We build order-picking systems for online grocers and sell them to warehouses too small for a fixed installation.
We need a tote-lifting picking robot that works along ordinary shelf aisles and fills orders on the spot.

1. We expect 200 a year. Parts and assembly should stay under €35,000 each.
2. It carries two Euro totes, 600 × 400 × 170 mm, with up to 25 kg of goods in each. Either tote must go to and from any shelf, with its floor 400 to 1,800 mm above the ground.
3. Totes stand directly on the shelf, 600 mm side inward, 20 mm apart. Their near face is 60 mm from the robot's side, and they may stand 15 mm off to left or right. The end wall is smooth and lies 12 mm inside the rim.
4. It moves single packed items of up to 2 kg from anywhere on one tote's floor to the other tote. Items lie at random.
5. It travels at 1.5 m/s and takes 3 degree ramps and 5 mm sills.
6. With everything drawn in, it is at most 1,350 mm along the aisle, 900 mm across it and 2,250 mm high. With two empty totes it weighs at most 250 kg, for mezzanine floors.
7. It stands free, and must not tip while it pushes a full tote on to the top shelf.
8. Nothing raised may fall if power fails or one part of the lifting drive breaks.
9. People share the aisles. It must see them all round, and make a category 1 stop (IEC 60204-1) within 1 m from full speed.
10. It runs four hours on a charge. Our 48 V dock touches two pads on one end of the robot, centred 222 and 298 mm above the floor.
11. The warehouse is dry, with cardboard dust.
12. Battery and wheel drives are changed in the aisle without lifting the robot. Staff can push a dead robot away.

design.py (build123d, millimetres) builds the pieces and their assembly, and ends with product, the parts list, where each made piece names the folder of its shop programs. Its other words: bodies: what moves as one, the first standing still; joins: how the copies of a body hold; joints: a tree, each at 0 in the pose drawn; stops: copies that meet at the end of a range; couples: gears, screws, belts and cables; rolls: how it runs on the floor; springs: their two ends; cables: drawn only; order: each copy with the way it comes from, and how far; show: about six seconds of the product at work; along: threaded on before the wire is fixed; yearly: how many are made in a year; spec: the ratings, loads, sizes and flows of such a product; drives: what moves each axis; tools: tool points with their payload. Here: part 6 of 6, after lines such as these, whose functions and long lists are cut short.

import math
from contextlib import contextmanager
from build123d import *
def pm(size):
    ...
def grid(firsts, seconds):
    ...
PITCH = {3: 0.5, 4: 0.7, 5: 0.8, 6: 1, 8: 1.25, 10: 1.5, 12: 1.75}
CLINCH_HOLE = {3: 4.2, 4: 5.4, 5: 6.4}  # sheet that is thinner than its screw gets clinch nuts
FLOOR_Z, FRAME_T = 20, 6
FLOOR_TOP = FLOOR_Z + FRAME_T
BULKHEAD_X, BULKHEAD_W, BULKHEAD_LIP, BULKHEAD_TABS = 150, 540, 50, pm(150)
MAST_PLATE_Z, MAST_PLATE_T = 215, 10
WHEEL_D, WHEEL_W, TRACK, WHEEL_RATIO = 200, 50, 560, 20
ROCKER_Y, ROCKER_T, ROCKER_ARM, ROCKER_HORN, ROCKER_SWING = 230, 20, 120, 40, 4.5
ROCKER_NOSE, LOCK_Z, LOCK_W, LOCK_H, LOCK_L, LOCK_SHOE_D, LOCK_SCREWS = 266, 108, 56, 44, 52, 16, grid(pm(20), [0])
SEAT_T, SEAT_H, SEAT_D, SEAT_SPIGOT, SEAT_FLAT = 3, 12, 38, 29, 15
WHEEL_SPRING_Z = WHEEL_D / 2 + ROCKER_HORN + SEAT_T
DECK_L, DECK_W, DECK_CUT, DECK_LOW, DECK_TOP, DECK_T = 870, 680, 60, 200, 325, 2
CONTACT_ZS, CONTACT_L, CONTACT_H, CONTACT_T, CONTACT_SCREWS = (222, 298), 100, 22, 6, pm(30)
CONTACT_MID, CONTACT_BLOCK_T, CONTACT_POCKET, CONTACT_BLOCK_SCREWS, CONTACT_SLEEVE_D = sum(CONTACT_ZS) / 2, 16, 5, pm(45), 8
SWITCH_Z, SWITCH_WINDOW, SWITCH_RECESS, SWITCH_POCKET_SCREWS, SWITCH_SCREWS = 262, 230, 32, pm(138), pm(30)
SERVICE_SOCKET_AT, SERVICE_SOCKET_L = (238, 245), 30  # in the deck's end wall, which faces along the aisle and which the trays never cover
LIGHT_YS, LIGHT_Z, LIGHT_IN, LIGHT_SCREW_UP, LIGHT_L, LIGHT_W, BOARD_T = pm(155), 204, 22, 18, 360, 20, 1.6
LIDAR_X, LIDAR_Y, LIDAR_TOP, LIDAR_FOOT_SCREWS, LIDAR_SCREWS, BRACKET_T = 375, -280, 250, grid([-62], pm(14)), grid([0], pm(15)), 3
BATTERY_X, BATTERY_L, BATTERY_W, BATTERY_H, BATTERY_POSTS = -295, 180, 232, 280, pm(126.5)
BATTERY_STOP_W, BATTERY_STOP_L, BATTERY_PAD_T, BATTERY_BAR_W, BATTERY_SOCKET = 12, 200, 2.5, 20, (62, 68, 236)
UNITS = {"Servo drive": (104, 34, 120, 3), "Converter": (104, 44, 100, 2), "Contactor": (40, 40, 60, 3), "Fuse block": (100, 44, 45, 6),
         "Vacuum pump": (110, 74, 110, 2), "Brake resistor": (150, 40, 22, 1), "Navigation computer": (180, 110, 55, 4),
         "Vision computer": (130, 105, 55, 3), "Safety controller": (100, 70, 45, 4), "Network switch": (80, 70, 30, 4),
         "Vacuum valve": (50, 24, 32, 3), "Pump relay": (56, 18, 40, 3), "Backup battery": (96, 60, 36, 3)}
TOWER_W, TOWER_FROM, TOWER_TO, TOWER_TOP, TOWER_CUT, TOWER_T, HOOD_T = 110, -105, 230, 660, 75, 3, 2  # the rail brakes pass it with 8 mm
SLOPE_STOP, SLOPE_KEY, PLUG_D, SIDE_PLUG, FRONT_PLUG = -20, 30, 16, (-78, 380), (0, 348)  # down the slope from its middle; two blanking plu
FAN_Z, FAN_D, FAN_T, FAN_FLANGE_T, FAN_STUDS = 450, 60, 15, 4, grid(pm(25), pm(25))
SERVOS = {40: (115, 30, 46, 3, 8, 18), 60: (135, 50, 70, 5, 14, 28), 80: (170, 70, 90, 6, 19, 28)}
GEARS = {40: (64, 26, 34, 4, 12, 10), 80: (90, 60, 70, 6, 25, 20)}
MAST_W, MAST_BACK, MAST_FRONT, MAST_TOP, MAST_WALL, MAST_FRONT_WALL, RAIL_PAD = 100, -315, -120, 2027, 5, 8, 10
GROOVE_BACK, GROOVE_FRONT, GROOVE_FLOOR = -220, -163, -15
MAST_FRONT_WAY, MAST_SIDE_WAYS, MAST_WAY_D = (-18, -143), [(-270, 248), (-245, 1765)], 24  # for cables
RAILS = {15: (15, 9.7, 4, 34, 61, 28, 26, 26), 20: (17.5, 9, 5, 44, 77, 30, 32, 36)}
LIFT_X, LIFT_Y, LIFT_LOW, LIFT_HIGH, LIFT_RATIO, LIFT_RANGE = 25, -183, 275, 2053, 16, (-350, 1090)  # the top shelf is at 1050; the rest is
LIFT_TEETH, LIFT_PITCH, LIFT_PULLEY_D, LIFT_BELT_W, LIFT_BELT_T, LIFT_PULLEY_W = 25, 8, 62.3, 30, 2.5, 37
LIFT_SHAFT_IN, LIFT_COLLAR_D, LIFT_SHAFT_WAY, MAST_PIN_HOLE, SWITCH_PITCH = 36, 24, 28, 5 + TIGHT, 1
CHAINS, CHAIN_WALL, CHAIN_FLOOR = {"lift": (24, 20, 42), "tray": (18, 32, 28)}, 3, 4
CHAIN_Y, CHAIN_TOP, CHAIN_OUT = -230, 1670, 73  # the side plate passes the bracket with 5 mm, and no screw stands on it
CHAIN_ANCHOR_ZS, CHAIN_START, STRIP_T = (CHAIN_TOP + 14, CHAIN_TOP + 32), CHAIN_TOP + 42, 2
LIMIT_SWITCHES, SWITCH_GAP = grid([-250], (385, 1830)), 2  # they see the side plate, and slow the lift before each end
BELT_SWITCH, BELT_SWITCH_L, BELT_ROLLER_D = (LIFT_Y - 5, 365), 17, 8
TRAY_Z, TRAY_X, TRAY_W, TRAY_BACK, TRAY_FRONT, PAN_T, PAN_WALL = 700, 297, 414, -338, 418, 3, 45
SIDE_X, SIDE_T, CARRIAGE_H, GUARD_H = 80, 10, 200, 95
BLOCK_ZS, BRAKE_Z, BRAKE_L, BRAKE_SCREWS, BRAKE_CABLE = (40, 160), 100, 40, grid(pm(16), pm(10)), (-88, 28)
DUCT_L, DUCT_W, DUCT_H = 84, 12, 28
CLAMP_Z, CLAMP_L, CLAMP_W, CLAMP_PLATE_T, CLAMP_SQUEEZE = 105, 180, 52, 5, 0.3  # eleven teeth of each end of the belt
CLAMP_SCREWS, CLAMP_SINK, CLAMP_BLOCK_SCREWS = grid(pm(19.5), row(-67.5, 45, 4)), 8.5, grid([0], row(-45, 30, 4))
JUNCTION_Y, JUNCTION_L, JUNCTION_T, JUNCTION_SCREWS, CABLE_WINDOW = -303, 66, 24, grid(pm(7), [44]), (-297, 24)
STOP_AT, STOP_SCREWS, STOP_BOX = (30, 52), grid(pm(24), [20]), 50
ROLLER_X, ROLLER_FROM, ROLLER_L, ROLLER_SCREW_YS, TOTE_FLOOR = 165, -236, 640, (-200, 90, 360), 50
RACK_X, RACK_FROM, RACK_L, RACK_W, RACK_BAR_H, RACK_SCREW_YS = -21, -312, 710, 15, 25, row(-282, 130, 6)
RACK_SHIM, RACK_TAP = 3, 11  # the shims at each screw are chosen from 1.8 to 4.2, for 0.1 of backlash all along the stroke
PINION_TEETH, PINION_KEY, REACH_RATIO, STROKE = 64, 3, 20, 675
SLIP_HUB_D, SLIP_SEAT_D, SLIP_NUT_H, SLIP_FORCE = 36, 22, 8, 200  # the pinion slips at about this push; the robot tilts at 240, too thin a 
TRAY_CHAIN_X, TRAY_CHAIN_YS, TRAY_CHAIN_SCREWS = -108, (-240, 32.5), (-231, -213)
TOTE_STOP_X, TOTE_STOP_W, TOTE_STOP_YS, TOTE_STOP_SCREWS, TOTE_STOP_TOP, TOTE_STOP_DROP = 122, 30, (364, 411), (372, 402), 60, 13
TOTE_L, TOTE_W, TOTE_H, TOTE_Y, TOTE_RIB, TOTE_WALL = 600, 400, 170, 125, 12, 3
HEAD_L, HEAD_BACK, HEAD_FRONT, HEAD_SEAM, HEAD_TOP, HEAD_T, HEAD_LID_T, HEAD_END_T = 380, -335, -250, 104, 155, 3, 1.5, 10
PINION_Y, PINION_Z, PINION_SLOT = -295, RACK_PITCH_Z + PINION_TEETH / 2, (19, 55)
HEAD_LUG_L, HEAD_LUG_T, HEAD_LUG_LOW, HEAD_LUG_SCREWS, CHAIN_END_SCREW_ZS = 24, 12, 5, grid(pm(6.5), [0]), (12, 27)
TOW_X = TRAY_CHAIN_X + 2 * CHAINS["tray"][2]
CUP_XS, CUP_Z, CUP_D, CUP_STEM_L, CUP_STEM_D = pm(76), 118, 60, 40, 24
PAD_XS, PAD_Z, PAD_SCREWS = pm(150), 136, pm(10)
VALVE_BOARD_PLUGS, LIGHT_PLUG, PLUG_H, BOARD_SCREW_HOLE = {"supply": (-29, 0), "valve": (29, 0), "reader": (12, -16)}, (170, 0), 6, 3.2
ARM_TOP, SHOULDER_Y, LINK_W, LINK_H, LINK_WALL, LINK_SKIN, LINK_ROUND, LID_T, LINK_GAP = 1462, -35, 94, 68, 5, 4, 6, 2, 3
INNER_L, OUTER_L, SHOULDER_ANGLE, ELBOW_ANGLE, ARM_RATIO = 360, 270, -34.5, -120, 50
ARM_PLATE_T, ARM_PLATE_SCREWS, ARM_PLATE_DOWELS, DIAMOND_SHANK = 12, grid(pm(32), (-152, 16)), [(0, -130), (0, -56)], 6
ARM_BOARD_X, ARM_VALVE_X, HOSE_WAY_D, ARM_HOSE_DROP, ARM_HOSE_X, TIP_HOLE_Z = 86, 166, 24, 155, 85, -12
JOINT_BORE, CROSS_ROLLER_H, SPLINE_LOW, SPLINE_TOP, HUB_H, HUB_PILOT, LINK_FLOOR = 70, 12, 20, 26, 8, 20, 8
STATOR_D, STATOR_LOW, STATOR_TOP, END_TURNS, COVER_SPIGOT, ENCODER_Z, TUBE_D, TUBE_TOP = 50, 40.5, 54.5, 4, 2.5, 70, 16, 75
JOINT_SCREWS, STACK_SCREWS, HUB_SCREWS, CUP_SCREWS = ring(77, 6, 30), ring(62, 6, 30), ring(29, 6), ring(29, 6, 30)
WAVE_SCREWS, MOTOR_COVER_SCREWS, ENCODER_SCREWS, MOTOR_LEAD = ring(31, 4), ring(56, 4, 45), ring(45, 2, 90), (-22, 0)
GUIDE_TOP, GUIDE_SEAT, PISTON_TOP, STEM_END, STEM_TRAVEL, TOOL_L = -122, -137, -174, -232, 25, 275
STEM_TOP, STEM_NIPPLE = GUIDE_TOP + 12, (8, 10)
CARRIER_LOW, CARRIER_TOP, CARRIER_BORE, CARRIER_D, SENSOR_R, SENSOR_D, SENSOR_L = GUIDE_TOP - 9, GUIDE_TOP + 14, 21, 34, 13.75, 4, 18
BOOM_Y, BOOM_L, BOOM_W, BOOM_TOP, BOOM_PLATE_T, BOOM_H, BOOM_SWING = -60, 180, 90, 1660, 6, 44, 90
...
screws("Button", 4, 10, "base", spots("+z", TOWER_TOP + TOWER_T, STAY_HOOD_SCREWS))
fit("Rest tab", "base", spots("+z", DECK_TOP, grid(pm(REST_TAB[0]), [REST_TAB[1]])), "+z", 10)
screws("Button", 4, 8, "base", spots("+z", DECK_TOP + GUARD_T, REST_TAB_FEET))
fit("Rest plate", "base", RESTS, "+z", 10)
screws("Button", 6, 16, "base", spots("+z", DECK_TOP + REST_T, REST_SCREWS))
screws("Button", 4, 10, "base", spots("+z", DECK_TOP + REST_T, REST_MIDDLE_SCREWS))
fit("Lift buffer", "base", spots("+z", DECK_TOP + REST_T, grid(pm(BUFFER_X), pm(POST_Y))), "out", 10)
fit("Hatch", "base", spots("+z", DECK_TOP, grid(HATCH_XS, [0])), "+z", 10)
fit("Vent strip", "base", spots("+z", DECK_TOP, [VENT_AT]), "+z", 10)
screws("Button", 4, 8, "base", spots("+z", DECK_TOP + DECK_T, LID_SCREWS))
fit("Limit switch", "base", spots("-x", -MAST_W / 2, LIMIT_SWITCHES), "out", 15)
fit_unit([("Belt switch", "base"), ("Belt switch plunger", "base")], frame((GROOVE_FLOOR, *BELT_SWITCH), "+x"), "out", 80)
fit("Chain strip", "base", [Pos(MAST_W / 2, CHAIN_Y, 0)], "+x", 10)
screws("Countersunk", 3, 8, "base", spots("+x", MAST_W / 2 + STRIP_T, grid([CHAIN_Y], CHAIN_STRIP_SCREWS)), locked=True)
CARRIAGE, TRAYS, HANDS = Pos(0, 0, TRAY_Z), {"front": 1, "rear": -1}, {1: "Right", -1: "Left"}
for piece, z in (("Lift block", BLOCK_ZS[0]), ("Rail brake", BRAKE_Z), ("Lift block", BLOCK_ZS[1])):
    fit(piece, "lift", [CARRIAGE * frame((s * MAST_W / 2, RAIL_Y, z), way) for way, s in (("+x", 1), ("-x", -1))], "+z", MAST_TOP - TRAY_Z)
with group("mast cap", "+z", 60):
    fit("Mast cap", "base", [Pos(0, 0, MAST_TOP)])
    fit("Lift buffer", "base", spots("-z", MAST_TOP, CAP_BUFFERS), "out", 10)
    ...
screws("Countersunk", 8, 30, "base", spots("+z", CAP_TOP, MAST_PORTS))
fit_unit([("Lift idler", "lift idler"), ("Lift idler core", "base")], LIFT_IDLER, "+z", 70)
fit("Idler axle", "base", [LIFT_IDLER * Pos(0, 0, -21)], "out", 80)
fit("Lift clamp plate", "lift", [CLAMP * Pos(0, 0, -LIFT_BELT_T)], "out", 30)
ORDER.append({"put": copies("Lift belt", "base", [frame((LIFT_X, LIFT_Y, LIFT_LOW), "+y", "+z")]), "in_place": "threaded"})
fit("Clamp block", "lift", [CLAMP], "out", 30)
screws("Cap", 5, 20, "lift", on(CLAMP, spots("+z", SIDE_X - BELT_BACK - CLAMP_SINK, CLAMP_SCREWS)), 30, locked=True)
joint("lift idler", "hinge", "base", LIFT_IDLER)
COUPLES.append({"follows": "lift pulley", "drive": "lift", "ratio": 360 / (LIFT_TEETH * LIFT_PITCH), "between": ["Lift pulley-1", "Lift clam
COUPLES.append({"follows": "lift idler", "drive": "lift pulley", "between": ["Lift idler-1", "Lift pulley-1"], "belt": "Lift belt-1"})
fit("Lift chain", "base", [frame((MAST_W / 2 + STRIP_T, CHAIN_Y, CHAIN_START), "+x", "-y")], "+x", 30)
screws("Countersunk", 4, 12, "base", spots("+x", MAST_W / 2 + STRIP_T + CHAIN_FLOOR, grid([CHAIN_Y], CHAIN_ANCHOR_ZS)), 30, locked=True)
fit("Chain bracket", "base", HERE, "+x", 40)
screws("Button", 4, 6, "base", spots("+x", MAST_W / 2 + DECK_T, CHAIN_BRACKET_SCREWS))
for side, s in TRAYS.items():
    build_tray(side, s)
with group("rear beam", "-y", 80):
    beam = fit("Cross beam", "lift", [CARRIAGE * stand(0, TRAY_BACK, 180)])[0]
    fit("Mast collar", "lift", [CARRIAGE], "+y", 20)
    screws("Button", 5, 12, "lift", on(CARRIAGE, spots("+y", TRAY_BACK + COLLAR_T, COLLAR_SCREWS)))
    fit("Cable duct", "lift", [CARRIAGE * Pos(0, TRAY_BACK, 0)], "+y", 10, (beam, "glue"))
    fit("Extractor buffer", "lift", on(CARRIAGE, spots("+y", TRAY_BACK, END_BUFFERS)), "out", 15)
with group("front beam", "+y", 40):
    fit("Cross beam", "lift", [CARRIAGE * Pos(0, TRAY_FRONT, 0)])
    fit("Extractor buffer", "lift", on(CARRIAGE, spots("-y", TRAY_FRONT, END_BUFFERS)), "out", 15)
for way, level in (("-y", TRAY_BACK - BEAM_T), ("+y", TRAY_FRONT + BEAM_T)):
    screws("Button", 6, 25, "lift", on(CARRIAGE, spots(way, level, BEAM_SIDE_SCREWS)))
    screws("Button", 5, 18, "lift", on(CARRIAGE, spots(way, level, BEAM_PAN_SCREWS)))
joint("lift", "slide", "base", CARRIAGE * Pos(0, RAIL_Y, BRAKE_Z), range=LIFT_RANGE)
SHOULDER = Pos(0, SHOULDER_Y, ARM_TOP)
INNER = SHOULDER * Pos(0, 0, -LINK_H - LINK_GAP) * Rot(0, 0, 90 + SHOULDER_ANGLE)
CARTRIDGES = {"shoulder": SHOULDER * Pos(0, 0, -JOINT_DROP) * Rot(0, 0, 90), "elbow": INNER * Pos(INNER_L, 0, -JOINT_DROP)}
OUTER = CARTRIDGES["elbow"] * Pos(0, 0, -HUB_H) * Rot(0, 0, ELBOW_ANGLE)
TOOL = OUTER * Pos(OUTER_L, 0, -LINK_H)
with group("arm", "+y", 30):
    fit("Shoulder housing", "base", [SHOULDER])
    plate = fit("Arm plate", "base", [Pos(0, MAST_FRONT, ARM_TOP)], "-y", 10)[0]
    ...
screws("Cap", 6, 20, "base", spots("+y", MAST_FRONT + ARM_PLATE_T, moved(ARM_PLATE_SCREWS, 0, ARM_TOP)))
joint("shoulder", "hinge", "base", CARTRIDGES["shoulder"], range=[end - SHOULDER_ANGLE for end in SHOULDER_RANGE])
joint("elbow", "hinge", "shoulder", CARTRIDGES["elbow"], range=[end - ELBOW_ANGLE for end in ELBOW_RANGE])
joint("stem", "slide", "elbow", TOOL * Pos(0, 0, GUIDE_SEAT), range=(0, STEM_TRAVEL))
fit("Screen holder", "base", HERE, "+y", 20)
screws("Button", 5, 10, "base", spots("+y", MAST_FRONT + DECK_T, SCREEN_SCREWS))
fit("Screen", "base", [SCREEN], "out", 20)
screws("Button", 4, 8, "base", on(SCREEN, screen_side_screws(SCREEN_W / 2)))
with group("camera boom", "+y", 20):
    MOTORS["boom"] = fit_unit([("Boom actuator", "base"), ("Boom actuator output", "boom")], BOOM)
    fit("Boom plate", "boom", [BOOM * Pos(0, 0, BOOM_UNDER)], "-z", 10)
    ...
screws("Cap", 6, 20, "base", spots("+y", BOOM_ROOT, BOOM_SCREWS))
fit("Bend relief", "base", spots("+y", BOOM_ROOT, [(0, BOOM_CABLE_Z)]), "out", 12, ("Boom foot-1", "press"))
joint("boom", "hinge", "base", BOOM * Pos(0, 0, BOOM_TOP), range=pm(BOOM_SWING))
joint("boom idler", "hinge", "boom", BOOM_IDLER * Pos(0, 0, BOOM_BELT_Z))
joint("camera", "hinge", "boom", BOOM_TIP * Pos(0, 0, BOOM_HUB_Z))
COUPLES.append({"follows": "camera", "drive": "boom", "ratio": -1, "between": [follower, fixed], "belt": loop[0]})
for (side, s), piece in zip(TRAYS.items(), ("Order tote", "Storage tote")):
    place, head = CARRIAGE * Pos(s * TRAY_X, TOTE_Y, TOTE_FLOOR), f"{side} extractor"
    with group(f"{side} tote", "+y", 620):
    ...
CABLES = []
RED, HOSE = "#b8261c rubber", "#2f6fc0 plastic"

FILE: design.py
def cable(d, *way, finish="black rubber"):
    """way: corners, each on the body last named. They are rounded to four diameters, or to a fourth number, where there is room."""
    corners, radii, body = [], [], "base"
    for item in way:
        if isinstance(item, str):
            body = item
        else:
            corners.append((body, Vector(*item[:3])))
            radii.append(item[3] if len(item) > 3 else 4 * d)
    legs = [b - a for (_, a), (_, b) in zip(corners, corners[1:])]
    cuts = [0, *(r * math.tan(math.radians(a.get_angle(b)) / 2) for r, a, b in zip(radii[1:], legs, legs[1:])), 0]
    room = [min(1, (leg.length - 0.2) / (a + b or 1)) for leg, a, b in zip(legs, cuts, cuts[1:])]
    through = [(*corners[0], legs[0])]
    for k, (body, at) in enumerate(corners[1:-1], 1):
        cut = cuts[k] * min(room[k - 1:k + 1])
        through += [(body, at - legs[k - 1].normalized() * cut, legs[k - 1])] * (cut > 0.1) + [(body, at + legs[k].normalized() * cut, legs[k])]
    through.append((*corners[-1], legs[-1]))
    CABLES.append({"d": d, "finish": finish, "through": [[b, [round(v, 2) for v in at], [round(v, 4) for v in leg.normalized()]] for b, at, leg in through]})


def socket(name, copy, k, along=0, across=0):
    return point_of(PLACES[name][copy], (socket_xs(name)[k] + along, across, UNITS[name][2] + 6))


def plug(copy, name):
    return point_of(PLACES["Valve board"][copy], (*VALVE_BOARD_PLUGS[name], BOARD_T + PLUG_H))


def level(point, z):
    return (*point[:2], z)


def rise(point, z):
    return point, level(point, z)


def drop(point, z):
    return level(point, z), point


def local(place, *points):
    return [(*point_of(place, p[:3]), *p[3:]) for p in points]


def from_tower(name, k, x, y, z, across=0):
    """From a socket in the tower down through the deck, to that height."""
    start = socket(name, 0, k, 0, across)
    return start, (x, *start[1:]), (x, y, DECK_TOP + 25), (x, y, z)


def fuse(k, side):
    return socket("Fuse block", 0, k, 0, 7 * side)


def branch(k, side, along=0):
    return socket("Fuse block", 1, k, along, 9 * side)


def from_branch(start, lane):
    """From the second fuse block down through the mast plate's window."""
    return *rise(start, 306), (98 + lane, 112 + lane, 306), (98 + lane, 112 + lane, 196)


def up_the_mast(lane, y, z):
    """Along under the mast plate, and up the mast's front hollow to that height."""
    return (lane, 40, 196), (lane, y, 196), (lane, y, z)


def lay_power():
    drive, contactor = "Servo drive", "Contactor"
    plus, minus = ((BATTERY_X + BATTERY_SOCKET[0], BATTERY_SOCKET[1] + y, FLOOR_TOP + BATTERY_SOCKET[2]) for y in (14, -14))
    switch_y = point_of(MAIN_SWITCH, (0, 0, -30))[1]
    cable(9, *rise(plus, 294), (-95, plus[1], 294), (-95, 230, SWITCH_Z), (-20, 230, SWITCH_Z), (-20, switch_y, SWITCH_Z), finish=RED)
    cable(9, (20, switch_y, SWITCH_Z), (20, 232, SWITCH_Z), (228, 232, SWITCH_Z), *drop(fuse(3, 1), SWITCH_Z), finish=RED)
    cable(9, *rise(minus, 294), (-75, minus[1], 294), (-75, 60, 150), *drop(fuse(2, 1), 150))
    minus, plus = (point_of(CONTACTS, (CONTACT_SCREWS[1], z, -CONTACT_BLOCK_T - 5)) for _, z in CONTACT_POINTS)
    low, high = socket(contactor, 2, 0), socket(contactor, 2, 2)
    cable(7, minus, (330, *minus[1:]), *drop(fuse(2, -1), minus[2]))
    cable(7, plus, (300, *plus[1:]), (280, *high[1:]), high, finish=RED)
    cable(7, low, (262, *low[1:]), (262, 45, low[2]), *drop(fuse(3, -1), low[2]), finish=RED)
    cable(7, *rise(fuse(0, 1), 130), *drop(socket(contactor, 1, 2), 130), finish=RED)
    cable(7, *rise(socket(contactor, 1, 0), 125), *drop(socket(contactor, 0, 2), 125), finish=RED)
    cable(7, *rise(socket(contactor, 0, 0), 300), *drop(branch(0, 1), 300), finish=RED)
    cable(7, *rise(fuse(0, -1), 300), *drop(branch(3, -1), 300))
    for k, (d, start) in enumerate(((8, branch(1, -1, -4)), (8, branch(1, 1, 3)), (10, branch(2, 0)))):
        cable(d, *rise(start, 310), *drop(socket(drive, k, 0), 310))
    for k, side in ((0, 5), (1, -5)):
        cable(5, *rise(socket(drive, k, 1, side), 180), *drop(socket(drive, k + 1, 1, side), 180))
    cable(6, *rise(fuse(1, -1), 165), *drop(socket("Converter", 0, 0), 165))
    cable(6, *rise(socket("Converter", 0, 1, 0, 7), 180), *drop(fuse(4, -1), 180))
    cable(6, *rise(fuse(4, 1), 298), *drop(branch(3, 0), 298))
    cable(5, *rise(fuse(4, 0), 135), (250, 138, 135), *drop(socket("Pump relay", 0, 0), 135))
    cable(5, *rise(socket("Pump relay", 0, 2), 166), *drop(socket("Vacuum pump", 0, 0), 166))
    inlet = (DECK_L / 2 - SERVICE_SOCKET_L, *SERVICE_SOCKET_AT)
    cable(10, inlet, (340, *inlet[1:]), (300, 150, inlet[2]), *drop(fuse(5, -1), 190))
    for k, (side, s) in enumerate(SIDES.items()):
        top = (0, s * (ROCKER_Y - GEARS[80][0] - SERVOS[60][0] + 19), WHEEL_D / 2 + 39)
        cable(9, *rise(socket(drive, k, 2), 204 + 10 * k), (262, s * 48, 204 + 10 * k), (195, s * 48, 168), (120, s * 48, 168), f"{side} rocker", *drop(top, 168))
    end = point_of(LIFT_GEAR, (49, 0, 19 - GEARS[80][0] - SERVOS[80][0]))
    cable(11, *rise(socket(drive, 2, 2, 0, 6), 236), (290, 128, 236), (200, 128, 162), (-66, 128, 162), (-66, *end[1:]), end)
    cable(5, *rise(socket(drive, 2, 2, 0, -7), 194), (262, -66, 194), (200, -66, 152), (-50, -66, 152), *drop(socket("Brake resistor", 0, 0), 152))
    cable(8, *from_tower("Navigation computer", 3, 40, 180, 246), (250, 150, 246), *drop(fuse(1, 1), 205))
    for k, place in enumerate(PLACES["Button contacts"][:2]):
        lead = local(place, (0, 0, -34), (0, 0, -48))
        cable(4, *from_tower("Safety controller", 2, 8, 200 - 8 * k, 296), *drop(lead[1], 296), lead[0])
    for k, (a, j) in enumerate((("Navigation computer", 3), ("Safety controller", 2))):
        start, end = socket(a, 0, j, 0, -8), socket("Backup battery", 0, 2 * k, 0, 10)
        cable(4, start, (46, *start[1:]), (46, *end[1:]), end)
    start = socket("Backup battery", 0, 1, 0, -10)
    cable(4, start, (4, *start[1:]), (4, 188, 520), *local(TOWER_KEY, (0, 0, -52), (0, 0, -HOOD_T - 34)))
    for side, s in SIDES.items():
        x, top = -4 + 2.5 * s, (-5, s * (ROCKER_Y - GEARS[80][0] - SERVOS[60][0] + 11), WHEEL_D / 2 + 39)
        cable(4, *local(TOWER_KEY, (x + 12, 6, -HOOD_T - 34), (x + 12, 6, -52)), (x + 12, 200, 520), (x + 12, 200, 470), (x, 194, 430), (x, 194, 178), (x, 110, 178), f"{side} rocker", *drop(top, 178))


def lay_signals():
    for a, j, b, k, x in (("Navigation computer", 0, "Vision computer", 0, 26), ("Navigation computer", 1, "Network switch", 0, 48),
                          ("Vision computer", 2, "Network switch", 1, 30), ("Safety controller", 0, "Network switch", 2, 16)):
        start, end = socket(a, 0, j, 0, 7), socket(b, 0, k)
        cable(5, start, (x, *start[1:]), (x, *end[1:]), end)
    start = socket("Safety controller", 0, 3, 0, 7)
    cable(4, start, (24, *start[1:]), (24, 150, 580), *local(TOWER_STOP, (6, 0, -56), (6, 0, -HOOD_T - 34)))
    cable(3, *from_tower("Safety controller", 1, 32, 190, 292), (215, 170, 292), *drop(socket("Pump relay", 0, 1), 292))
    for k, s in enumerate(SIDES.values()):
        lead = local(Pos(BULKHEAD_X, 0, 0) * LOCKS[k], *[(-s * (LOCK_W / 2 + out), 0, FRAME_T + LOCK_L / 2) for out in (0, 22)])
        cable(4, *from_tower("Safety controller", 1, 8, 190 + 6 * k, 240, 7 * s), (120, 175, 240), (216, 175, 240), (216, s * 172, 236), (216, s * 172, 160), *drop(lead[1], 150), lead[0])
    cable(5, *from_tower("Navigation computer", 2, 32, 180, 276), (130, 165, 276), *drop(socket("Servo drive", 0, 1, -5), 276))
    cable(6, *from_tower("Navigation computer", 2, 32, 208, 310, 8), (120, 160, 310), *drop(branch(5, -1), 310))
    for k in range(2):
        cable(4, *from_tower("Safety controller", 0, 16 + 8 * k, 180, 284 + 6 * k, -7 * k), (90, 172, 284 + 6 * k), (215, 110, 284 + 6 * k), *drop(socket("Contactor", k, 1), 284 + 6 * k))
    coil = socket("Contactor", 2, 1)
    cable(4, *from_tower("Safety controller", 0, 8, 180, 282, 7), (90, 160, 282), (250, 20, 282), (250, *coil[1:]), coil)
    cable(5, *from_tower("Safety controller", 2, 16, 200, 266), (110, 178, 266), *drop(fuse(5, 1), 266))
    start, lead = socket("Navigation computer", 0, 3, 0, 9), point_of(FAN, (0, 0, FAN_T))
    cable(3, start, (22, *start[1:]), (0, lead[1] - 25, lead[2]), lead)
    cable(5, *from_tower("Safety controller", 1, 40, 190, 304, -7), (200, 165, 304), (345, -150, 304), (402, -170, 228), *local(LIDARS[0], (-20, 58, 228), (-20, 35, 228)))
    cable(5, *from_tower("Safety controller", 1, 16, 190, 290, 7), (-110, 240, 290), (-260, 307, 228), *local(LIDARS[1], (-20, -58, 228), (-20, -35, 228)))
    ends = [local(light, (*LIGHT_PLUG, BOARD_T + PLUG_H + 14), (*LIGHT_PLUG, BOARD_T + PLUG_H)) for light in LIGHTS]
    cable(4, *from_tower("Safety controller", 2, 32, 200, 284, -7), (100, 170, 284), (270, 170, 284), (375, 170, 182), *ends[0])
    cable(4, *from_tower("Safety controller", 2, 24, 200, 306, 7), (-150, 172, 306), (-150, -170, 306), (-270, -170, 284), (-375, -170, 182), *ends[1])
    y, z = MAST_SIDE_WAYS[0]
    for k, (switch_y, switch_z) in enumerate(LIMIT_SWITCHES):
        lane = y + 8.3 * (1 - 2 * k)
        cable(4, *from_tower("Safety controller", 3, 24 + 8 * k, 190, 312, -7 * k), (80 + 5 * k, 170, 312), (80 + 5 * k, -150, z), (80 + 5 * k, lane, z), (-4, lane, z),
              (-4, lane, switch_z - 70), (-20, switch_y, switch_z - 30), (-20, switch_y, switch_z), (MAST_WALL + 6 - MAST_W / 2, switch_y, switch_z))
    back, front = (MAST_FRONT_WAY[1] + v for v in (-7, 5))
    cable(3, *from_tower("Safety controller", 3, 8, 190, 206, 7), (-31, 100, 206), (-31, front, 200), (-31, front, 300), (-26, -150, 318), (-26, -186, 324),
          (-43, BELT_SWITCH[0], 338), (-43, *BELT_SWITCH), (GROOVE_FLOOR - BELT_SWITCH_L, *BELT_SWITCH))
    cable(5, *from_tower("Navigation computer", 1, 40, 200, 200, -7), (-30, 100, 200), (-30, back, 186), (-30, back, 330), (-30, back, SCREEN_CABLE_Z - 120), (0, back + 6, SCREEN_CABLE_Z - 40),
          (0, back + 6, SCREEN_CABLE_Z), *local(SCREEN, (0, 0, -14)))
    cable(6, *from_tower("Vision computer", 1, 24, 200, 188), (-22, 100, 188), (-22, back, 176), (-22, back, 330), (-22, back, ACTUATOR_Z - 10), (0, back, ACTUATOR_Z + 25), (0, back, BOOM_CABLE_Z),
          (0, 0, BOOM_CABLE_Z, 80), "camera", (0, 130, 1860, 60), *local(CAMERA, (*CAMERA_SOCKET, 200, 80), (*CAMERA_SOCKET, 24)))
    cable(5, *from_branch(branch(5, 0), -22), *up_the_mast(-22, front, ACTUATOR_Z - 110), (0, front - 4, ACTUATOR_Z - 40), (0, front - 4, ACTUATOR_Z), (0, BOOM_ROOT, ACTUATOR_Z))

def lay_lift_chain():
    """Three cables and a hose rise in the mast, hang down the energy chain in two layers, and cross to the rear tray in the duct."""
    (y, z), (top_y, top), (_, width, bend) = *MAST_SIDE_WAYS, CHAINS["lift"]
    starts = [branch(4, side) for side in (1, 0, -1)] + [socket("Vacuum pump", 0, 1, 0, 7)]
    for k, (start, (u, v)) in enumerate(zip(starts, grid(pm(3.2), pm(3.2)))):
        lane, inner, outer, finish = 93 + 7 * k, 6 + 7 * k, MAST_W / 2 + STRIP_T + width / 2 + 1 + u, HOSE if k == 3 else "black rubber"
        loop, down, up = TRAY_Z + LIFT_RANGE[0] / 2 - 50 - v, CHAIN_Y + v, CHAIN_Y - 2 * bend - v
        cable(6, *rise(start, 298 + 7 * (k % 3)), (lane, start[1] + 50 * (k == 3), 298 + 7 * (k % 3)), (lane, -120, z - u), (lane, y + v, z - u), (inner, y + v, z - u), (inner, y + v, 420),
              (inner, top_y + v, 600), (inner, top_y + v, top + u, 18), (outer, top_y + v, top + u, 18), (outer, top_y + v, top - 30), (outer, down, CHAIN_TOP + 46), (outer, down, CHAIN_TOP),
              "lift", (outer, down, loop, bend + v), (outer, up, loop, bend + v), (outer, up, TRAY_Z), finish=finish)
        cable(6, "lift", *[(x, TRAY_BACK + DUCT_W / 2, TRAY_Z + 4.4 + 6.4 * k) for x in pm(SIDE_X - JUNCTION_T)], finish=finish)


def lay_tray(k, side, s):
    tray, head = CARRIAGE * Pos(s * TRAY_X, 0, 0), f"{side} extractor"

    def at(*points):
        return local(tray, *[(s * x, *more) for x, *more in points])

    def valve(j, along=0, across=0):
        """The way into a port, counted from the head's middle."""
        port = socket("Vacuum valve", k, 1 + s * (1 - j), along, across)
        return (port[0], HEAD_BACK + 18 - 4 * j, port[2]), port

    (y, z), box, bend = CABLE_WINDOW, SIDE_X - TRAY_X, CHAINS["tray"][2]
    cable(4, "lift", *at((box - 9, -284, 0), (box - 9, -284, -14), (-170, -258, -5), (TOTE_STOP_X, -258, -5), (TOTE_STOP_X, 330, -5), (*TOTE_STOP_CABLE, -14), (*TOTE_STOP_CABLE, PAN_T)))
    cable(4, "lift", *at((box - 9, -278, 0), (box - 9, -278, -14), (-170, -253, -5), (117, -253, -5), (117, -60, -5), (234, STOP_AT[0], -10), (234, STOP_AT[0], STOP_AT[1] - 34)))
    cable(4, "lift", *at((box, y + 12, z), (-194, y + 12, z), (-194, *BRAKE_CABLE), (box - 9, *BRAKE_CABLE), (box - 9, BRAKE_CABLE[0], BRAKE_Z - BRAKE_L / 2)))
    motor = (GEAR_FACE + GEARS[40][0] + SERVOS[40][0] - 19, PINION_Y)
    far, way_x = TRAY_CHAIN_YS[1] + bend, TOW_X + 1
    for d, dy, high, way_y, end, finish in ((5, 5, 10.5, -315, at((way_x, -315, 128), (100, -315, 128), (*motor, 128), (*motor, PINION_Z + 29)), "black rubber"),
                                            (5, -2, 17, -309.5, (*at((way_x, -309.5, 88)), *drop(plug(k, "supply"), TRAY_Z + 88)), "black rubber"),
                                            (6, -10, 24, -303, (*at((way_x, -303, 108)), *valve(0, 0, -4)), HOSE)):
        cable(d, "lift", *at((box, y + dy, z), (-190, y + dy, z), (-160, y + dy, high), (TRAY_CHAIN_X, y + dy, high), (TRAY_CHAIN_X, far, high, bend), (TOW_X, far, high, bend), (TOW_X, 0, high)),
              head, *at((way_x, way_y, high)), *end, finish=finish)
    nipples = HEAD_FRONT - HEAD_T - 14
    cable(6, head, *at((CUP_XS[0], nipples, CUP_Z), (CUP_XS[0], -326, CUP_Z)), *valve(1, 3.2 * s, 4), finish=HOSE)
    cable(6, head, *at((CUP_XS[1], nipples, CUP_Z), (CUP_XS[1], -324, CUP_Z), (-40, -324, 140)), *valve(1, -3.2 * s, 4), finish=HOSE)
    coil = valve(2)
    cable(3, head, *rise(plug(k, "valve"), TRAY_Z + 82), level(coil[0], TRAY_Z + 82), *coil)
    cable(3, head, *rise(plug(k, "reader"), TRAY_Z + PAD_Z), *at((0, -275, PAD_Z), (0, HEAD_FRONT, PAD_Z)))


def lay_arm():
    """The arm comes off at its plug and its hose union. The hose passes the shoulder outside, in a bow."""
    ceiling, y = -LINK_SKIN - 3.5, MAST_FRONT_WAY[1] - 7
    drivers = [[point_of(place, (x, 0, 14)) for x in (-10, 0, 10)] for place in PLACES["Joint driver"]]
    for name, fixed, driver in zip(CARTRIDGES, ("base", "shoulder"), drivers):
        at = CARTRIDGES[name]
        cable(4, fixed, *rise(driver[2], at.position.Z + 80), *local(at, (-42, -6, 80), (*MOTOR_LEAD, 80), (*MOTOR_LEAD, STATOR_TOP + END_TURNS)))
        cable(3, fixed, *rise(driver[2], at.position.Z + 86), *local(at, (-42, 7, 86), (-19.5, 8.5, 86), (-19.5, 8.5, ENCODER_Z + 5)))

    def through_elbow(side):
        return *local(INNER, (INNER_L, side, ceiling), (INNER_L, side, -30)), "elbow", *local(OUTER, (0, side, -4), (0, side, -34))

    pump = (*rise(socket("Vacuum pump", 0, 1, 0, -7), 170), (110, 100, 170))
    for d, start, lane, z, finish in ((8, from_branch(branch(5, 1), -13), -13, ARM_CABLE_Z, "black rubber"), (6, pump, -5, ARM_HOSE_Z, HOSE)):
        cable(d, *start, *up_the_mast(lane, y, z - 90), (0, MAST_FRONT - 15, z - 45), (0, MAST_FRONT - 15, z - 7), finish=finish)
    for side in pm(1):
        x = 2.7 * side
        cable(5, (x, MAST_FRONT + ARM_PLATE_T, ARM_CABLE_Z), *drop((x, *drivers[0][1][1:]), ARM_CABLE_Z))
        start, end = (point_of(place, (-10, x, 14)) for place in PLACES["Joint driver"])
        cable(5, *rise(start, ARM_TOP + ceiling), *local(SHOULDER, (-x, -28, ceiling), (-x, 0, ceiling), (-x, 0, -30)), "shoulder",
              *local(INNER, (0, x, -40), (0, x, -61), (60, 9 * side, -61), (182, 9 * side, -61), (204, x, -25)), *drop(end, INNER.position.Z - 25))
    cable(4, "shoulder", *rise(drivers[1][1], INNER.position.Z + ceiling), *through_elbow(3.3), *drop(plug(2, "supply"), OUTER.position.Z - 34))
    valve, top, under = [socket("Vacuum valve", 2, k) for k in range(3)], OUTER.position.Z + ceiling, ARM_HOSE_Z - INNER.position.Z
    cable(6, (0, MAST_FRONT + ARM_PLATE_T + 12, ARM_HOSE_Z), (0, SHOULDER_Y - 10, ARM_HOSE_Z, 100), "shoulder",
          *local(INNER, (ARM_HOSE_X, 0, under), (ARM_HOSE_X, 0, -47), (190, 0, -47), (225, -18, -20), (275, -5, ceiling)),
          *through_elbow(-2.5), *local(OUTER, (60, -10, -34), (110, -10, ceiling)), *drop(valve[1], top), finish=HOSE)
    cable(3, "elbow", *rise(plug(2, "valve"), top - 9), *drop(valve[0], top - 9))
    cable(6, "elbow", *rise(valve[2], top), *local(OUTER, (OUTER_L - 45, 0, ceiling)), "stem", *local(TOOL, (0, 0, 30), (0, 0, STEM_TOP + 14)), finish=HOSE)
    cable(3, "elbow", *rise(plug(2, "reader"), top - 12), *local(OUTER, (150, -20, ceiling - 12), (190, -9, ceiling - 12)),
          *local(TOOL, (0, -7.5, LINK_H + ceiling - 12), (0, -7.5, -30), (0, -SENSOR_R, -85), (0, -SENSOR_R, GUIDE_TOP + SENSOR_L)))


lay_power()
lay_signals()
lay_lift_chain()
for k, (side, s) in enumerate(TRAYS.items()):
    lay_tray(k, side, s)
lay_arm()


# ================================================================ product
NAVY, WHITE, BLACK, ALU, STEEL = "#2c3a50 paint", "white paint", "black paint", "aluminium", "stainless steel"
S235, DC01, V2A, AL, SHEET = "mild steel S235", "steel DC01", "stainless steel 304", "aluminium 6061-T6", "aluminium 5052-H32"
MADE = {
    (S235, NAVY): ["Floor plate", "Bulkhead", "Caster bridge", "Inner lug", "Battery stop", "Corner lug"],
    (S235, BLACK): ["Mast plate", "Lidar bracket", "Battery bar"],
    (S235, "zinc steel"): ["Outer lug"],
    (S235, WHITE): ["Mast cap"],
    (DC01, BLACK): ["Camera hanger"],
    (DC01, NAVY): ["Side skirt", "End skirt", "Skirt corner", "Skirt strap"],
    (DC01, WHITE): ["Vent strip", "Light bracket", "Switch pocket"],
    (S235, "#6f6d6b paint"): ["Rest plate"],
    (V2A, STEEL): ["Rest tab", "Mast collar", "Right guard", "Left guard", "Cable tube"],
    (AL, ALU): ["Rocker", "Spring seat", "Long post", "Short post", "Battery post", "Electronics plate", "Axle block", "Axle nut block", "Lift flange", "Tail plate",
                "Side plate", "Cross beam", "Clamp block", "Rail bar", "Rack bar", "Drive bracket", "Head shoe", "Head lug", "Head end", "Cup stem",
                "Joint housing", "Joint spacer", "Motor cover", "Output hub"],
    (AL, WHITE): ["Arm plate", "Shoulder housing", "Inner link", "Outer link", "Elbow collar"],
    (AL, BLACK): ["Boom foot", "Boom bracket", "Boom body", "Boom plate", "Chain strip"],
    ("aluminium 6063-T6", ALU): ["Mast"],
    (SHEET, WHITE): ["Deck", "Hatch", "Tower plate", "Tower hood", "Tower panel", "Tower stay", "Mast cover", "Chain bracket", "Screen holder", "Inner lid", "Outer lid"],
    (SHEET, ALU): ["Tray pan", "Right guide", "Left guide", "Right head body", "Left head body", "Head lid"],
    ("steel C45", "blackened steel"): ["Lift shaft", "Rotor shaft", "Boom spindle"],
    ("stainless steel 303", STEEL): ["Pick stem"],
    ("phosphor bronze", "phosphor bronze"): ["Guide bush"],
    ("spring steel", "blackened steel"): ["Wheel spring"],
    (V2A, "stainless steel 304"): ["Stem spring"],
    ("copper", "nickel"): ["Charge contact"],
    ("acetal (POM)", "black plastic"): ["Contact block"],
    ("acetal (POM)", "white plastic"): ["Head pad"],
    ("PA12", WHITE): ["Shoulder gusset"],
    ("PA12", "white plastic"): ["Sensor carrier"],
    ("ABS", "white plastic"): ["Suction tube"],
    ("FR4", "green plastic"): ["Valve board", "Light board"],
}


def threads(places, d, depth, pitch=None, male=False):
    return [{"male": male, "d": d, "pitch": pitch or PITCH[d], "from": point_of(p), "to": point_of(p, (0, 0, -depth))} for p in places]


def bought(name, material, finish, grams=None, tapped=(), **more):
    return {"bought": name, "material": material, "finish": finish, **({"grams": grams} if grams else {}), **({"threads": tapped} if tapped else {}), **more}


def servo_parts(kind, size, servo, gear, motor, grams, output_threads=()):
    """grams: gear case, output, motor case, rotor."""
    tapped = threads(spots("+z", 0, gear_screws(size)), GEARS[size][3], 2.5 * GEARS[size][3]) + threads(spots("-z", -GEARS[size][0], servo_screws(servo)), SERVOS[servo][3], 12)
    return {f"{kind} gear": bought(gear, "steel", ALU, grams[0], tapped), f"{kind} sun gear": bought(gear, "steel", "steel", None, threads([hub_screw(size, servo) * Pos(0, 0, -3.5)], 3, 7)),
            f"{kind} gear output": bought(gear, "steel", "steel", grams[1], output_threads),
            f"{kind} motor": bought(motor, "aluminium", BLACK, grams[2]), f"{kind} motor rotor": bought(motor, "steel", "steel", grams[3])}


ORIGIN = spots("+z", 0, [(0, 0)])
CASTER, WHEEL = "swivel caster 75 x 25, polyurethane, ball bearings, 150 kg", "drive wheel 200 x 50, polyurethane on an aluminium hub, bore 20 keyed"
LIDAR, PICK_CUP = "safety laser scanner 275 degrees 24 V 4 W", "bellows suction cup 46 mm, M10"
STRAIN_WAVE, CROSS_ROLLER = "strain wave gear component set, size 20, 50:1", "crossed roller bearing 20 x 70 x 12 sealed, holes drilled to order"
FRAMELESS, ENCODER = "frameless torque motor 50 x 14, 48 V 200 W, 0.5 N m rated, 1.5 N m peak", "absolute magnetic ring encoder, two rings and one read board"
LIFT_IDLER_NAME, RACK_SET = "toothed idler HTD 8M 25 teeth with two sealed bearings", "rack and pinion, module 1, 15 wide: rack 710 long tapped M5, pinion 64 teeth on a slip hub set to 6.4 N m, bore 10 keyed"
ROTOR_BEARING, TOTE_STOP = "sealed thin ball bearing 6705, 25 x 32 x 4", "electric stopper cylinder 24 V 10 W, raised by its spring, stroke 13, with position switch"
ACTUATOR = "rotary servo actuator 48 V 50 W with strain wave gear 50:1, own drive and absolute encoder, 4 N m rated, 11 N m peak"
BOOM_IDLER_NAME, BELT_SWITCH_NAME = "plain belt idler 30 x 14 with sealed bearings, on a post tapped M6", "roller plunger switch M12, 24 V, stroke 7, 5 N, ball-bearing roller, two contacts, with lock nut"
ROCKER_LOCK = "spring-applied shoe brake, thrust 1200 N, stroke 1, released by 24 V 12 W or by a hex key, with position switch"
BOUGHT = {
    "Rocker lock": bought(ROCKER_LOCK, "steel", "blackened steel", 620, threads(spots("-z", FRAME_T, LOCK_SCREWS), 6, 14)), "Rocker lock shoe": bought(ROCKER_LOCK, "steel", "steel"),
    "Caster plate": bought(CASTER, "steel", "zinc steel", 300), "Caster fork": bought(CASTER, "steel", "zinc steel", 260), "Caster wheel": bought(CASTER, "PA6", "dark grey plastic", 190),
    **servo_parts("Wheel", 80, 60, "planetary gearbox size 80, 20:1", "servo motor 48 V 400 W, 1.27 N m rated, 3.8 N m peak, with absolute encoder and brake 1.3 N m",
                  (1750, 600, 1500, 400), threads([Pos(0, 0, HUB_TO - 1)], 6, 18)),
    **servo_parts("Lift", 80, 80, "planetary gearbox size 80, 16:1, keyed hollow output", "servo motor 48 V 750 W, 2.4 N m rated, 7.2 N m peak, with multiturn absolute encoder and brake 5 N m",
                  (1900, 500, 2800, 800)),
    **servo_parts("Extractor", 40, 40, "planetary gearbox size 40, 20:1", "servo motor 48 V 100 W, 0.32 N m rated, 0.95 N m peak, with its own drive, absolute encoder and brake 0.35 N m",
                  (340, 85, 620, 110), threads([Pos(0, 0, PINION_TO - 0.5)], 3, 9)),
    "Pivot bush": bought("flanged plain bush 16 x 18 x 10", "phosphor bronze", "phosphor bronze"),
    "Wheel hub": bought(WHEEL, "aluminium", ALU, 1300), "Tyre": bought(WHEEL, "polyurethane", "dark grey plastic", 430),
    "Wheel washer": bought("shaft end washer 6.6 x 28 x 3", "steel", "zinc steel"),
    "Rocker pin": bought("shoulder screw ISO 7379 16 x 30, M12, with locking patch", "steel", "blackened steel", None, threads(ORIGIN, 12, 18, male=True)),
    "Idler axle": bought("shoulder screw ISO 7379 12 x 55, M10, with locking patch", "steel", "steel", None, threads(ORIGIN, 10, 16, male=True)),
    "Battery": bought("battery LiFePO4 48 V 36 Ah, 100 A peak, with BMS protection and thermistor", "steel", "dark grey paint", 17000),
    "Battery pad": bought("self-adhesive rubber strip 20 x 3", "rubber EPDM", "black rubber"),
    "Post stud": {"bought": "ROD M6x20"},
    "Servo drive": bought("servo drive 48 V 20 A, 60 A peak, with safe torque off and brake output", "aluminium", BLACK, 550),
    "Converter": bought("DC converter 48 V to 24 V 500 W", "aluminium", ALU, 800),
    "Vacuum pump": bought("vacuum pump 24 V 100 W, 80 kPa, with filter and check valve", "aluminium", "grey paint", 2600),
    "Contactor": bought("safety contactor 48 V 100 A, coil 24 V", "PA6", "black plastic", 250),
    "Fuse block": bought("fuse and terminal block 48 V 100 A, with fuses from 2 to 60 A", "PA6", "black plastic", 220),
    "Brake resistor": bought("brake resistor 4 ohm 200 W", "aluminium", ALU, 350),
    "Navigation computer": bought("industrial computer 24 V 40 W with inertial unit", "aluminium", "dark grey paint", 1500),
    "Vision computer": bought("vision computer 24 V 60 W", "aluminium", BLACK, 1100),
    "Safety controller": bought("two-channel safety controller 24 V 5 W", "PC", "yellow plastic", 300),
    "Network switch": bought("network switch 24 V 8 W", "aluminium", "grey paint", 250),
    "Vacuum valve": bought("solenoid vacuum valve 3/2, normally open, 24 V 3 W, with check valve, vacuum switch, filter and swivel fittings", "PA6", "grey plastic", 90),
    "Lidar": bought(LIDAR, "aluminium", BLACK, 500, threads(spots("+z", LIDAR_TOP, LIDAR_SCREWS), 5, 10)), "Lidar window": bought(LIDAR, "PC", "black plastic", 150),
    "Tail bearing outer ring": {"bought": "BEARING 6004"}, "Tail bearing inner ring": {"bought": "BEARING 6004"},
    "Rotor bearing outer ring": bought(ROTOR_BEARING, "steel", "steel", 4), "Rotor bearing inner ring": bought(ROTOR_BEARING, "steel", "steel", 3),
    "Wave spring": bought("wave spring washer for a 32 mm bearing, 1.6 high when free, 70 N at 0.8", "spring steel", "steel", 1),
    "Tube bush": bought("plain bush 16 x 18 x 10, steel-backed PTFE", "steel", "steel", 4),
    "Boom bearing outer ring": {"bought": "BEARING 6001"}, "Boom bearing inner ring": {"bought": "BEARING 6001"},
    "Boom actuator": bought(ACTUATOR, "aluminium", BLACK, 850, threads(spots("-y", BOOM_ROOT - BOOM_Y, ACTUATOR_SCREWS), 6, 14)),
    "Boom actuator output": bought(ACTUATOR, "steel", "blackened steel", 200, threads(spots("-z", BOOM_TOP, ACTUATOR_FLANGE_SCREWS), 5, 10)),
    "Boom pulley": bought("toothed pulley HTD 5M 24 teeth with hub, bore 12 keyed", "aluminium", ALU), "Boom key": bought("parallel key DIN 6885 A 4 x 4 x 12", "steel", "steel"),
    "Boom belt": bought("toothed belt HTD 485-5M, 9 wide", "rubber", "black rubber", 17),
    "Boom spacer": bought("spacer 12 x 16 x 8", "steel", "zinc steel"), "Pulley spacer": bought("spacer 12 x 16 x 2", "steel", "zinc steel"),
    "Boom idler": bought(BOOM_IDLER_NAME, "aluminium", ALU), "Idler washer": bought("washer ISO 7093 M6", "steel", "zinc steel"),
    "Boom idler post": bought(BOOM_IDLER_NAME, "steel", "steel", None, threads(spots("-z", BOOM_LOW + BOOM_FLOOR, [(0, 0)]), 6, 14)),
    "Boom washer": bought("shaft end washer 4.3 x 20 x 1.5", "steel", "zinc steel"),
    "Lift pulley": bought("toothed pulley HTD 8M 25 teeth, bore 20 keyed", "steel", "steel"), "Key": bought("parallel key DIN 6885 A 6 x 6 x 28", "steel", "steel"),
    "Lift idler": bought(LIFT_IDLER_NAME, "aluminium", ALU, 330), "Lift idler core": bought(LIFT_IDLER_NAME, "steel", "steel"),
    "Lift belt": bought("toothed belt HTD 8M, 30 wide, steel cord", "polyurethane", "#4a4a4c plastic", 764),
    "Lift clamp plate": bought("belt clamp plate HTD 8M 30, 180 long", "steel", "zinc steel", None,
                               threads(spots("+z", LIFT_BELT_T - CLAMP_SQUEEZE, CLAMP_SCREWS), 5, CLAMP_PLATE_T + LIFT_BELT_T - CLAMP_SQUEEZE)),
    "Rail brake": bought("spring-applied brake for a size 20 profile rail, 1000 N, released by 24 V 20 W", "steel", "blackened steel", 560, threads(spots("+z", RAILS[20][5], BRAKE_SCREWS), 5, 7)),
    "Lift rail": bought("profile rail size 20", "steel", "steel", 3660),
    "Lift block": bought("profile rail size 20", "steel", "steel", 300, threads(spots("+z", RAILS[20][5], block_screws(20)), 5, 7)),
    "Extractor rail": bought("profile rail size 15", "steel", "steel", 1080),
    "Extractor block": bought("profile rail size 15", "steel", "steel", 180, threads(spots("+z", RAILS[15][5], block_screws(15)), 4, 7)),
    "Slip hub": bought(RACK_SET, "steel", "steel"), "Rack shim": bought("pack of shim rings DIN 988 6 x 12, in steps of 0.1", "steel", "steel"),
    "Pinion": bought(RACK_SET, "steel", "blackened steel"), "Pinion washer": bought("shaft end washer 3.2 x 15 x 1", "steel", "zinc steel"),
    "Rack": bought(RACK_SET, "steel", "blackened steel", None, threads(spots("-z", 0, grid([0], RACK_SCREW_YS)), 5, RACK_TAP)),
    "Tote stop": bought(TOTE_STOP, "aluminium", BLACK, 220, threads(spots("-z", PAN_T, grid([0], TOTE_STOP_SCREWS)), 4, 8)), "Tote stop blade": bought(TOTE_STOP, "steel", "zinc steel"),
    "Lift buffer": bought("rubber buffer 20 x 16, M4", "rubber", "black rubber", 9, threads(ORIGIN, 4, 4, male=True)),
    "Extractor buffer": bought("rubber buffer 15 x 28, M4", "rubber", "black rubber", 8, threads(ORIGIN, 4, 10, male=True)),
    "Lift chain": bought("energy chain 20 x 24, bend radius 42, 1.5 m, with countersunk steel end links", "PA6", "black plastic", 380),
    "Tray chain": bought("energy chain 32 x 18, bend radius 28, 0.72 m, with a tapped steel end link", "PA6", "black plastic", 200, threads(spots("-z", 0, grid([0], [y - TRAY_CHAIN_YS[0] for y in TRAY_CHAIN_SCREWS])), 4, CHAIN_FLOOR)),
    "Chain end": bought("open end link for an energy chain 32 x 18, tapped M4", "steel", "zinc steel", 25,
                        threads([p for way, x in (("+x", 9), ("-x", -9)) for p in spots(way, x, grid([0], CHAIN_END_SCREW_ZS))], 4, CHAIN_FLOOR)),
    "Cable duct": bought("self-adhesive cable duct 28 x 12", "PVC", "grey plastic"),
    "Roller track": bought("roller track 36 x 47, 640 long", "aluminium", "light grey plastic", 750, threads(spots("-z", 0, grid([0], [y - ROLLER_FROM for y in ROLLER_SCREW_YS])), 5, 8)),
    "Main switch": bought("battery isolator switch 48 V 150 A", "PA6", "black plastic", 200, threads(spots("+z", 0, grid(SWITCH_SCREWS, [0])), 4, 10)),
    "Tower pillar": bought(f"spacer M4 x {TOWER_W - TOWER_T - HOOD_T}, tapped at both ends", "aluminium", ALU, None, threads(spots("-z", 0, [(0, 0)]), 4, 12) + threads([Pos(0, 0, TOWER_W - TOWER_T - HOOD_T)], 4, 10)),
    "Stop box": bought("emergency stop box with two break contacts, 24 V", "PC", "yellow plastic", 120, threads(spots("-z", 0, STOP_SCREWS), 4, 10) + threads([Pos(0, 0, STOP_BOX)], 22, 14, 1)),
    "Stop button": bought("emergency stop button head 40 mm, barrel 22", "PC", "red plastic", 35, threads(ORIGIN, 22, 14, 1, True)),
    "Stop collar": bought("legend ring 56 mm", "PC", "yellow plastic"),
    "Stop contacts": bought("contact block with two break contacts, 24 V", "PA6", "black plastic", 40, threads(ORIGIN, 22, 12, 1)),
    "Limit switch": bought("inductive limit switch M12, 24 V, 4 mm on all metals, with lock nut", "brass", "steel", 25, threads(ORIGIN, 12, MAST_WALL + 6, SWITCH_PITCH, True)),
    "Belt switch": bought(BELT_SWITCH_NAME, "brass", "steel", 15, threads(ORIGIN, 12, BELT_SWITCH_L, SWITCH_PITCH, True)), "Belt switch plunger": bought(BELT_SWITCH_NAME, "steel", "steel"),
    "Release switch": bought("selector switch head, two positions, maintained, barrel 22", "PC", "black plastic", 25, threads(ORIGIN, 22, 14, 1, True)),
    "Service socket": bought("four-pole panel socket M22 with cap, 48 V 30 A and 24 V 20 A", "PA6", "black plastic", 40, threads(ORIGIN, 22, 14, 1, True)),
    "Socket nut": bought("panel nut M22 x 1", "brass", "steel", None, threads([Pos(0, 0, 4)], 22, 4, 1)),
    **{f"{where} grommet": bought(f"blind rubber grommet for a {PLUG_D} mm hole in {t} mm", "rubber", "black rubber") for where, t in (("Plate", TOWER_T), ("Hood", HOOD_T))},
    "Bend relief": bought("slit push-in bend relief for an 18 mm hole and a 6 mm cable", "rubber", "black rubber"),
    "Pump relay": bought("solid-state relay 24 V 10 A with freewheel diode", "PA6", "black plastic", 50),
    "Backup battery": bought("buffer module 24 V 3 A: LiFePO4 cells with charger, fuse, BMS protection and thermistor", "ABS", "dark grey plastic", 400),
    "Push button": bought("flush push button head, barrel 22", "PC", "black plastic", 20, threads(ORIGIN, 22, 14, 1, True)),
    "Button contacts": bought("contact block with two make contacts, 48 V 2 A", "PA6", "black plastic", 40, threads(ORIGIN, 22, 12, 1)),
    "Arm plug": bought("hybrid panel socket M12 x 1 with its angled plug, 48 V 12 A and eight signal pins", "brass", "steel", 35, threads([Pos(0, 0, ARM_PLATE_T)], 12, ARM_PLATE_T, SWITCH_PITCH, True)),
    "Hose union": bought("angled bulkhead union M12 x 1 for 6 mm hose, with swivel", "brass", "brass", 25, threads([Pos(0, 0, ARM_PLATE_T)], 12, ARM_PLATE_T, SWITCH_PITCH, True)),
    "Stem sensor": bought("unipolar Hall switch 4 x 18, 24 V 0.2 W, with its lead", "PA6", "black plastic"),
    "Stem magnet": bought("ring magnet 12 x 18 x 4, NdFeB, magnetised along its axis", "steel", "nickel", 4),
    "Junction box": bought("terminal box 48 V 15 A with fuses, stopper output, bus and vacuum connectors and chain anchor", "PA6", "black plastic", 110, threads(spots("+x", 0, JUNCTION_SCREWS), 4, 12)),
    **{f"Clinch nut M{d}": {"bought": f"CLINCH M{d}"} for d in CLINCH_HOLE}, "Clinch stud": {"bought": "STUD M4x12"}, "Lock nut": {"bought": "ISO10511 M4"},
    **{f"{where} grommet": bought(f"rubber grommet for a {d} mm hole in {t} mm", "rubber", "black rubber")
       for where, d, t in (("Head", HOSE_WAY_D, HEAD_T), ("Mast", MAST_WAY_D, MAST_WALL), ("Lid", HOSE_WAY_D, LID_T))},
    "Edge trim": bought("rubber edge grommet strip for 2 mm sheet", "rubber", "black rubber"), "Cable liner": bought("flanged nylon cable sleeve 14 x 85", "PA6", "white plastic"),
    "Fan": bought("fan 60 x 60 x 15, 24 V 2 W", "PA6", "black plastic", 45),
    "Terminal sleeve": bought("brass spacer 4.3 x 8 x 11", "brass", "brass"), "Terminal washer": bought("washer ISO 7093 M4", "brass", "brass"),
    "Standoff": {"bought": "STANDOFF M3x8"}, "Dowel": {"bought": "ISO2338 5x16"}, "Stem clip": {"bought": "DIN6799 10"},
    "Diamond pin": bought("diamond locating pin, nose 5 x 7, shank 6 x 12", "steel", "steel"),
    "Stop pin": bought("hardened dowel pin ISO 8734 5 x 14", "steel", "steel"), "Link pin": bought("hardened dowel pin ISO 8734 6 x 14", "steel", "steel"),
    "Pin buffer": bought("polyurethane buffer sleeve 6 x 10 x 6, 90 Shore A", "TPU", "black plastic"),
    "Hose fitting": bought("push-in fitting M10 for 6 mm hose, thread coated with sealant", "brass", "steel", 14, threads(ORIGIN, 10, 13, male=True)),
    "Stem fitting": bought("push-in fitting M8 for 6 mm hose, thread coated with sealant", "brass", "steel", 9, threads(ORIGIN, 8, 8, male=True)),
    "Tote cup": bought("bellows suction cup 60 mm with an inner stop to push on, M10", "rubber NBR", "dark grey rubber", 55, threads(ORIGIN, 10, 10, male=True)),
    "Pick cup": bought(PICK_CUP, "TPU", "#7fc31c plastic", 18, threads(ORIGIN, 10, 10, male=True)), "Pick cup lip": bought(PICK_CUP, "TPU", "yellow plastic", 6),
    "Code reader": bought("code reader and tote sensor 24 V 2 W", "ABS", "white plastic", 35, threads(spots("-z", 0, grid(PAD_SCREWS, [0])), 4, 10)),
    "Joint stator": bought(FRAMELESS, "steel", "copper", 150), "Joint rotor": bought(FRAMELESS, "steel", "steel", 30),
    "Wave generator": bought(STRAIN_WAVE, "steel", "steel", 45), "Circular spline": bought(STRAIN_WAVE, "steel", "steel", 75), "Flexspline": bought(STRAIN_WAVE, "steel", "steel", 30),
    "Cross roller outer ring": bought(CROSS_ROLLER, "steel", "steel", 180),

    "Cross roller inner ring": bought(CROSS_ROLLER, "steel", "steel", 110, threads(spots("-z", 0, HUB_SCREWS + CUP_SCREWS), 4, CROSS_ROLLER_H)),
    "Encoder board": bought(ENCODER, "FR4", "green plastic", 10), "Motor encoder ring": bought(ENCODER, "steel", "blackened steel", 8), "Output encoder ring": bought(ENCODER, "steel", "blackened steel", 7),
    "Joint driver": bought("servo drive board 48 V 10 A, 20 A peak, with safe torque off", "FR4", "green plastic", 30),
    "Screen": bought("bar touch screen 8.8 inch, 24 V 8 W, with wireless link", "ABS", "black plastic", 550, threads(screen_side_screws(SCREEN_W / 2 - DECK_T), 4, 8)),
    "Camera": bought("structured light 3D camera 24 V 40 W", "aluminium", BLACK, 1450, threads(spots("+z", 0, CAMERA_SCREWS), 5, 9)),
    "Order tote": bought("Euro tote 600 x 400 x 170", "PP", "#f4713b plastic", 1600, prop=True),
    "Storage tote": bought("Euro tote 600 x 400 x 170", "PP", "#62646c plastic", 1600, prop=True),
    "Crisp bag": bought("bag of crisps", "PP", "#ebc828 plastic", 70, prop=True), "Snack bar": bought("pack of biscuits", "PP", "#3f78dc plastic", 120, prop=True),
    "Tea box": bought("box of tea", "card", "#6fa83a paint", 60, prop=True), "Chocolate box": bought("box of chocolate", "card", "#ece0dc paint", 100, prop=True),
}
PICKING_HEIGHT = 109  # the lift raises the top packet in the storage tote to the cup
SCAN_ANGLE = 75  # of the boom; projector and lens then both look past the shoulder into a tote

product = {
    "name": "Warehouse tote-lifting picking robot",
    "yearly": 200,
    "pieces": {**{name: {"folder": name.lower().replace(" ", "_"), "material": material, "finish": finish} for (material, finish), names in MADE.items() for name in names},
               **BOUGHT, **SCREW_KINDS},
    "bodies": BODIES,
    "joins": JOINS,
    "joints": JOINTS,
    "couples": COUPLES,
    "stops": [*({"joint": f"{side} rocker", "at": end, "between": [f"Rocker-{k}", f"Rocker pin-{2 * k}"]} for k, side in enumerate(SIDES, 1) for end in pm(ROCKER_SWING)),
              {"joint": "stem", "at": 0, "between": ["Stem clip-1", "Guide bush-1"]}, {"joint": "stem", "at": STEM_TRAVEL, "between": ["Pick stem-1", "Guide bush-1"]}],
    "springs": [*({"copy": f"Wheel spring-{k}", "from": [f"{side} rocker", [*at, WHEEL_SPRING_Z]], "to": ["base", [*at, MAST_PLATE_Z - SEAT_T]]}
                  for k, (side, at) in enumerate(zip(SIDES, SPRING_POINTS), 1)),
                {"copy": "Stem spring-1", "from": ["stem", point_of(TOOL, (0, 0, PISTON_TOP))], "to": ["elbow", point_of(TOOL, (0, 0, GUIDE_SEAT))]}],
    "drives": [*({"joint": f"{side} wheel", "by": MOTORS[f"{side} wheel"], "rated": 24, "peak": 70, "speed": 860, "brake": True} for side in SIDES),
               # The carriage with both totes full weighs 900 N; the motor's brake holds 2500 N, and the rail brakes 2000 N without belt or gear.
               {"joint": "lift", "by": MOTORS["lift"], "rated": 1100, "peak": 3200, "speed": 600, "brake": True},
               *({"joint": f"{side} extractor", "by": MOTORS[f"{side} extractor"], "rated": 180, "peak": SLIP_FORCE, "speed": 500, "brake": True} for side in TRAYS),
               *({"joint": f"{side} tote stop", "by": MOTORS[f"{side} tote stop"], "rated": 15, "peak": 30, "speed": 130} for side in TRAYS),
               {"joint": "boom", "by": MOTORS["boom"], "rated": 4, "peak": 11, "speed": 120},
               {"joint": "shoulder", "by": MOTORS["shoulder"], "rated": 15, "peak": 39, "speed": 180},
               {"joint": "elbow", "by": MOTORS["elbow"], "rated": 15, "peak": 39, "speed": 240}],
    "tools": [{"on": "Pick cup lip-1", "at": point_of(TOOL, (0, 0, -TOOL_L)), "payload_kg": 2},
              *({"on": f"Tray pan-{k}", "at": [s * TRAY_X, TOTE_Y, TRAY_Z + PAN_T], "payload_kg": 25} for k, s in enumerate(TRAYS.values(), 1))],
    "rolls": {"along": [1, 0, 0], "wheels": [*([f"{side} wheel", f"Tyre-{k}"] for k, side in enumerate(SIDES, 1)), *([f"caster wheel {k}", f"Caster wheel-{k}"] for k in range(1, 5))]},
    "cables": CABLES,
    "order": ORDER,
    "show": [{"move": {"roll": 400, "shoulder": -SHOULDER_ANGLE, "elbow": -180 - ELBOW_ANGLE}, "seconds": 0.8},
             {"move": {"lift": 750, "rear tote stop": -TOTE_STOP_DROP}, "seconds": 0.9},
             {"move": {"rear extractor": STROKE}, "seconds": 0.6},
             {"move": {"rear extractor": 0}, "seconds": 0.6},
             {"move": {"lift": -20, "rear tote stop": 0}, "seconds": 0.9},
             {"move": {"boom": SCAN_ANGLE}, "seconds": 0.5},
             {"move": {"shoulder": -2 * SHOULDER_ANGLE, "elbow": -360 - 2 * ELBOW_ANGLE}, "seconds": 0.6},
             {"move": {"lift": PICKING_HEIGHT}, "seconds": 0.4},
             {"move": {"lift": 0}, "seconds": 0.4},
             {"move": {"shoulder": 0, "elbow": 0, "boom": -SCAN_ANGLE, "front tote stop": -TOTE_STOP_DROP}, "seconds": 0.8},
             {"move": {"front extractor": STROKE}, "seconds": 0.6},
             {"move": {"front extractor": 0}, "seconds": 0.6},
             {"move": {"boom": 0, "front tote stop": 0}, "seconds": 0.4}],
    "spec": {"grams": 200000, "size": [1182, 786, 2088], "volts": 48, "watts": 2000, "run_hours": 4},
}
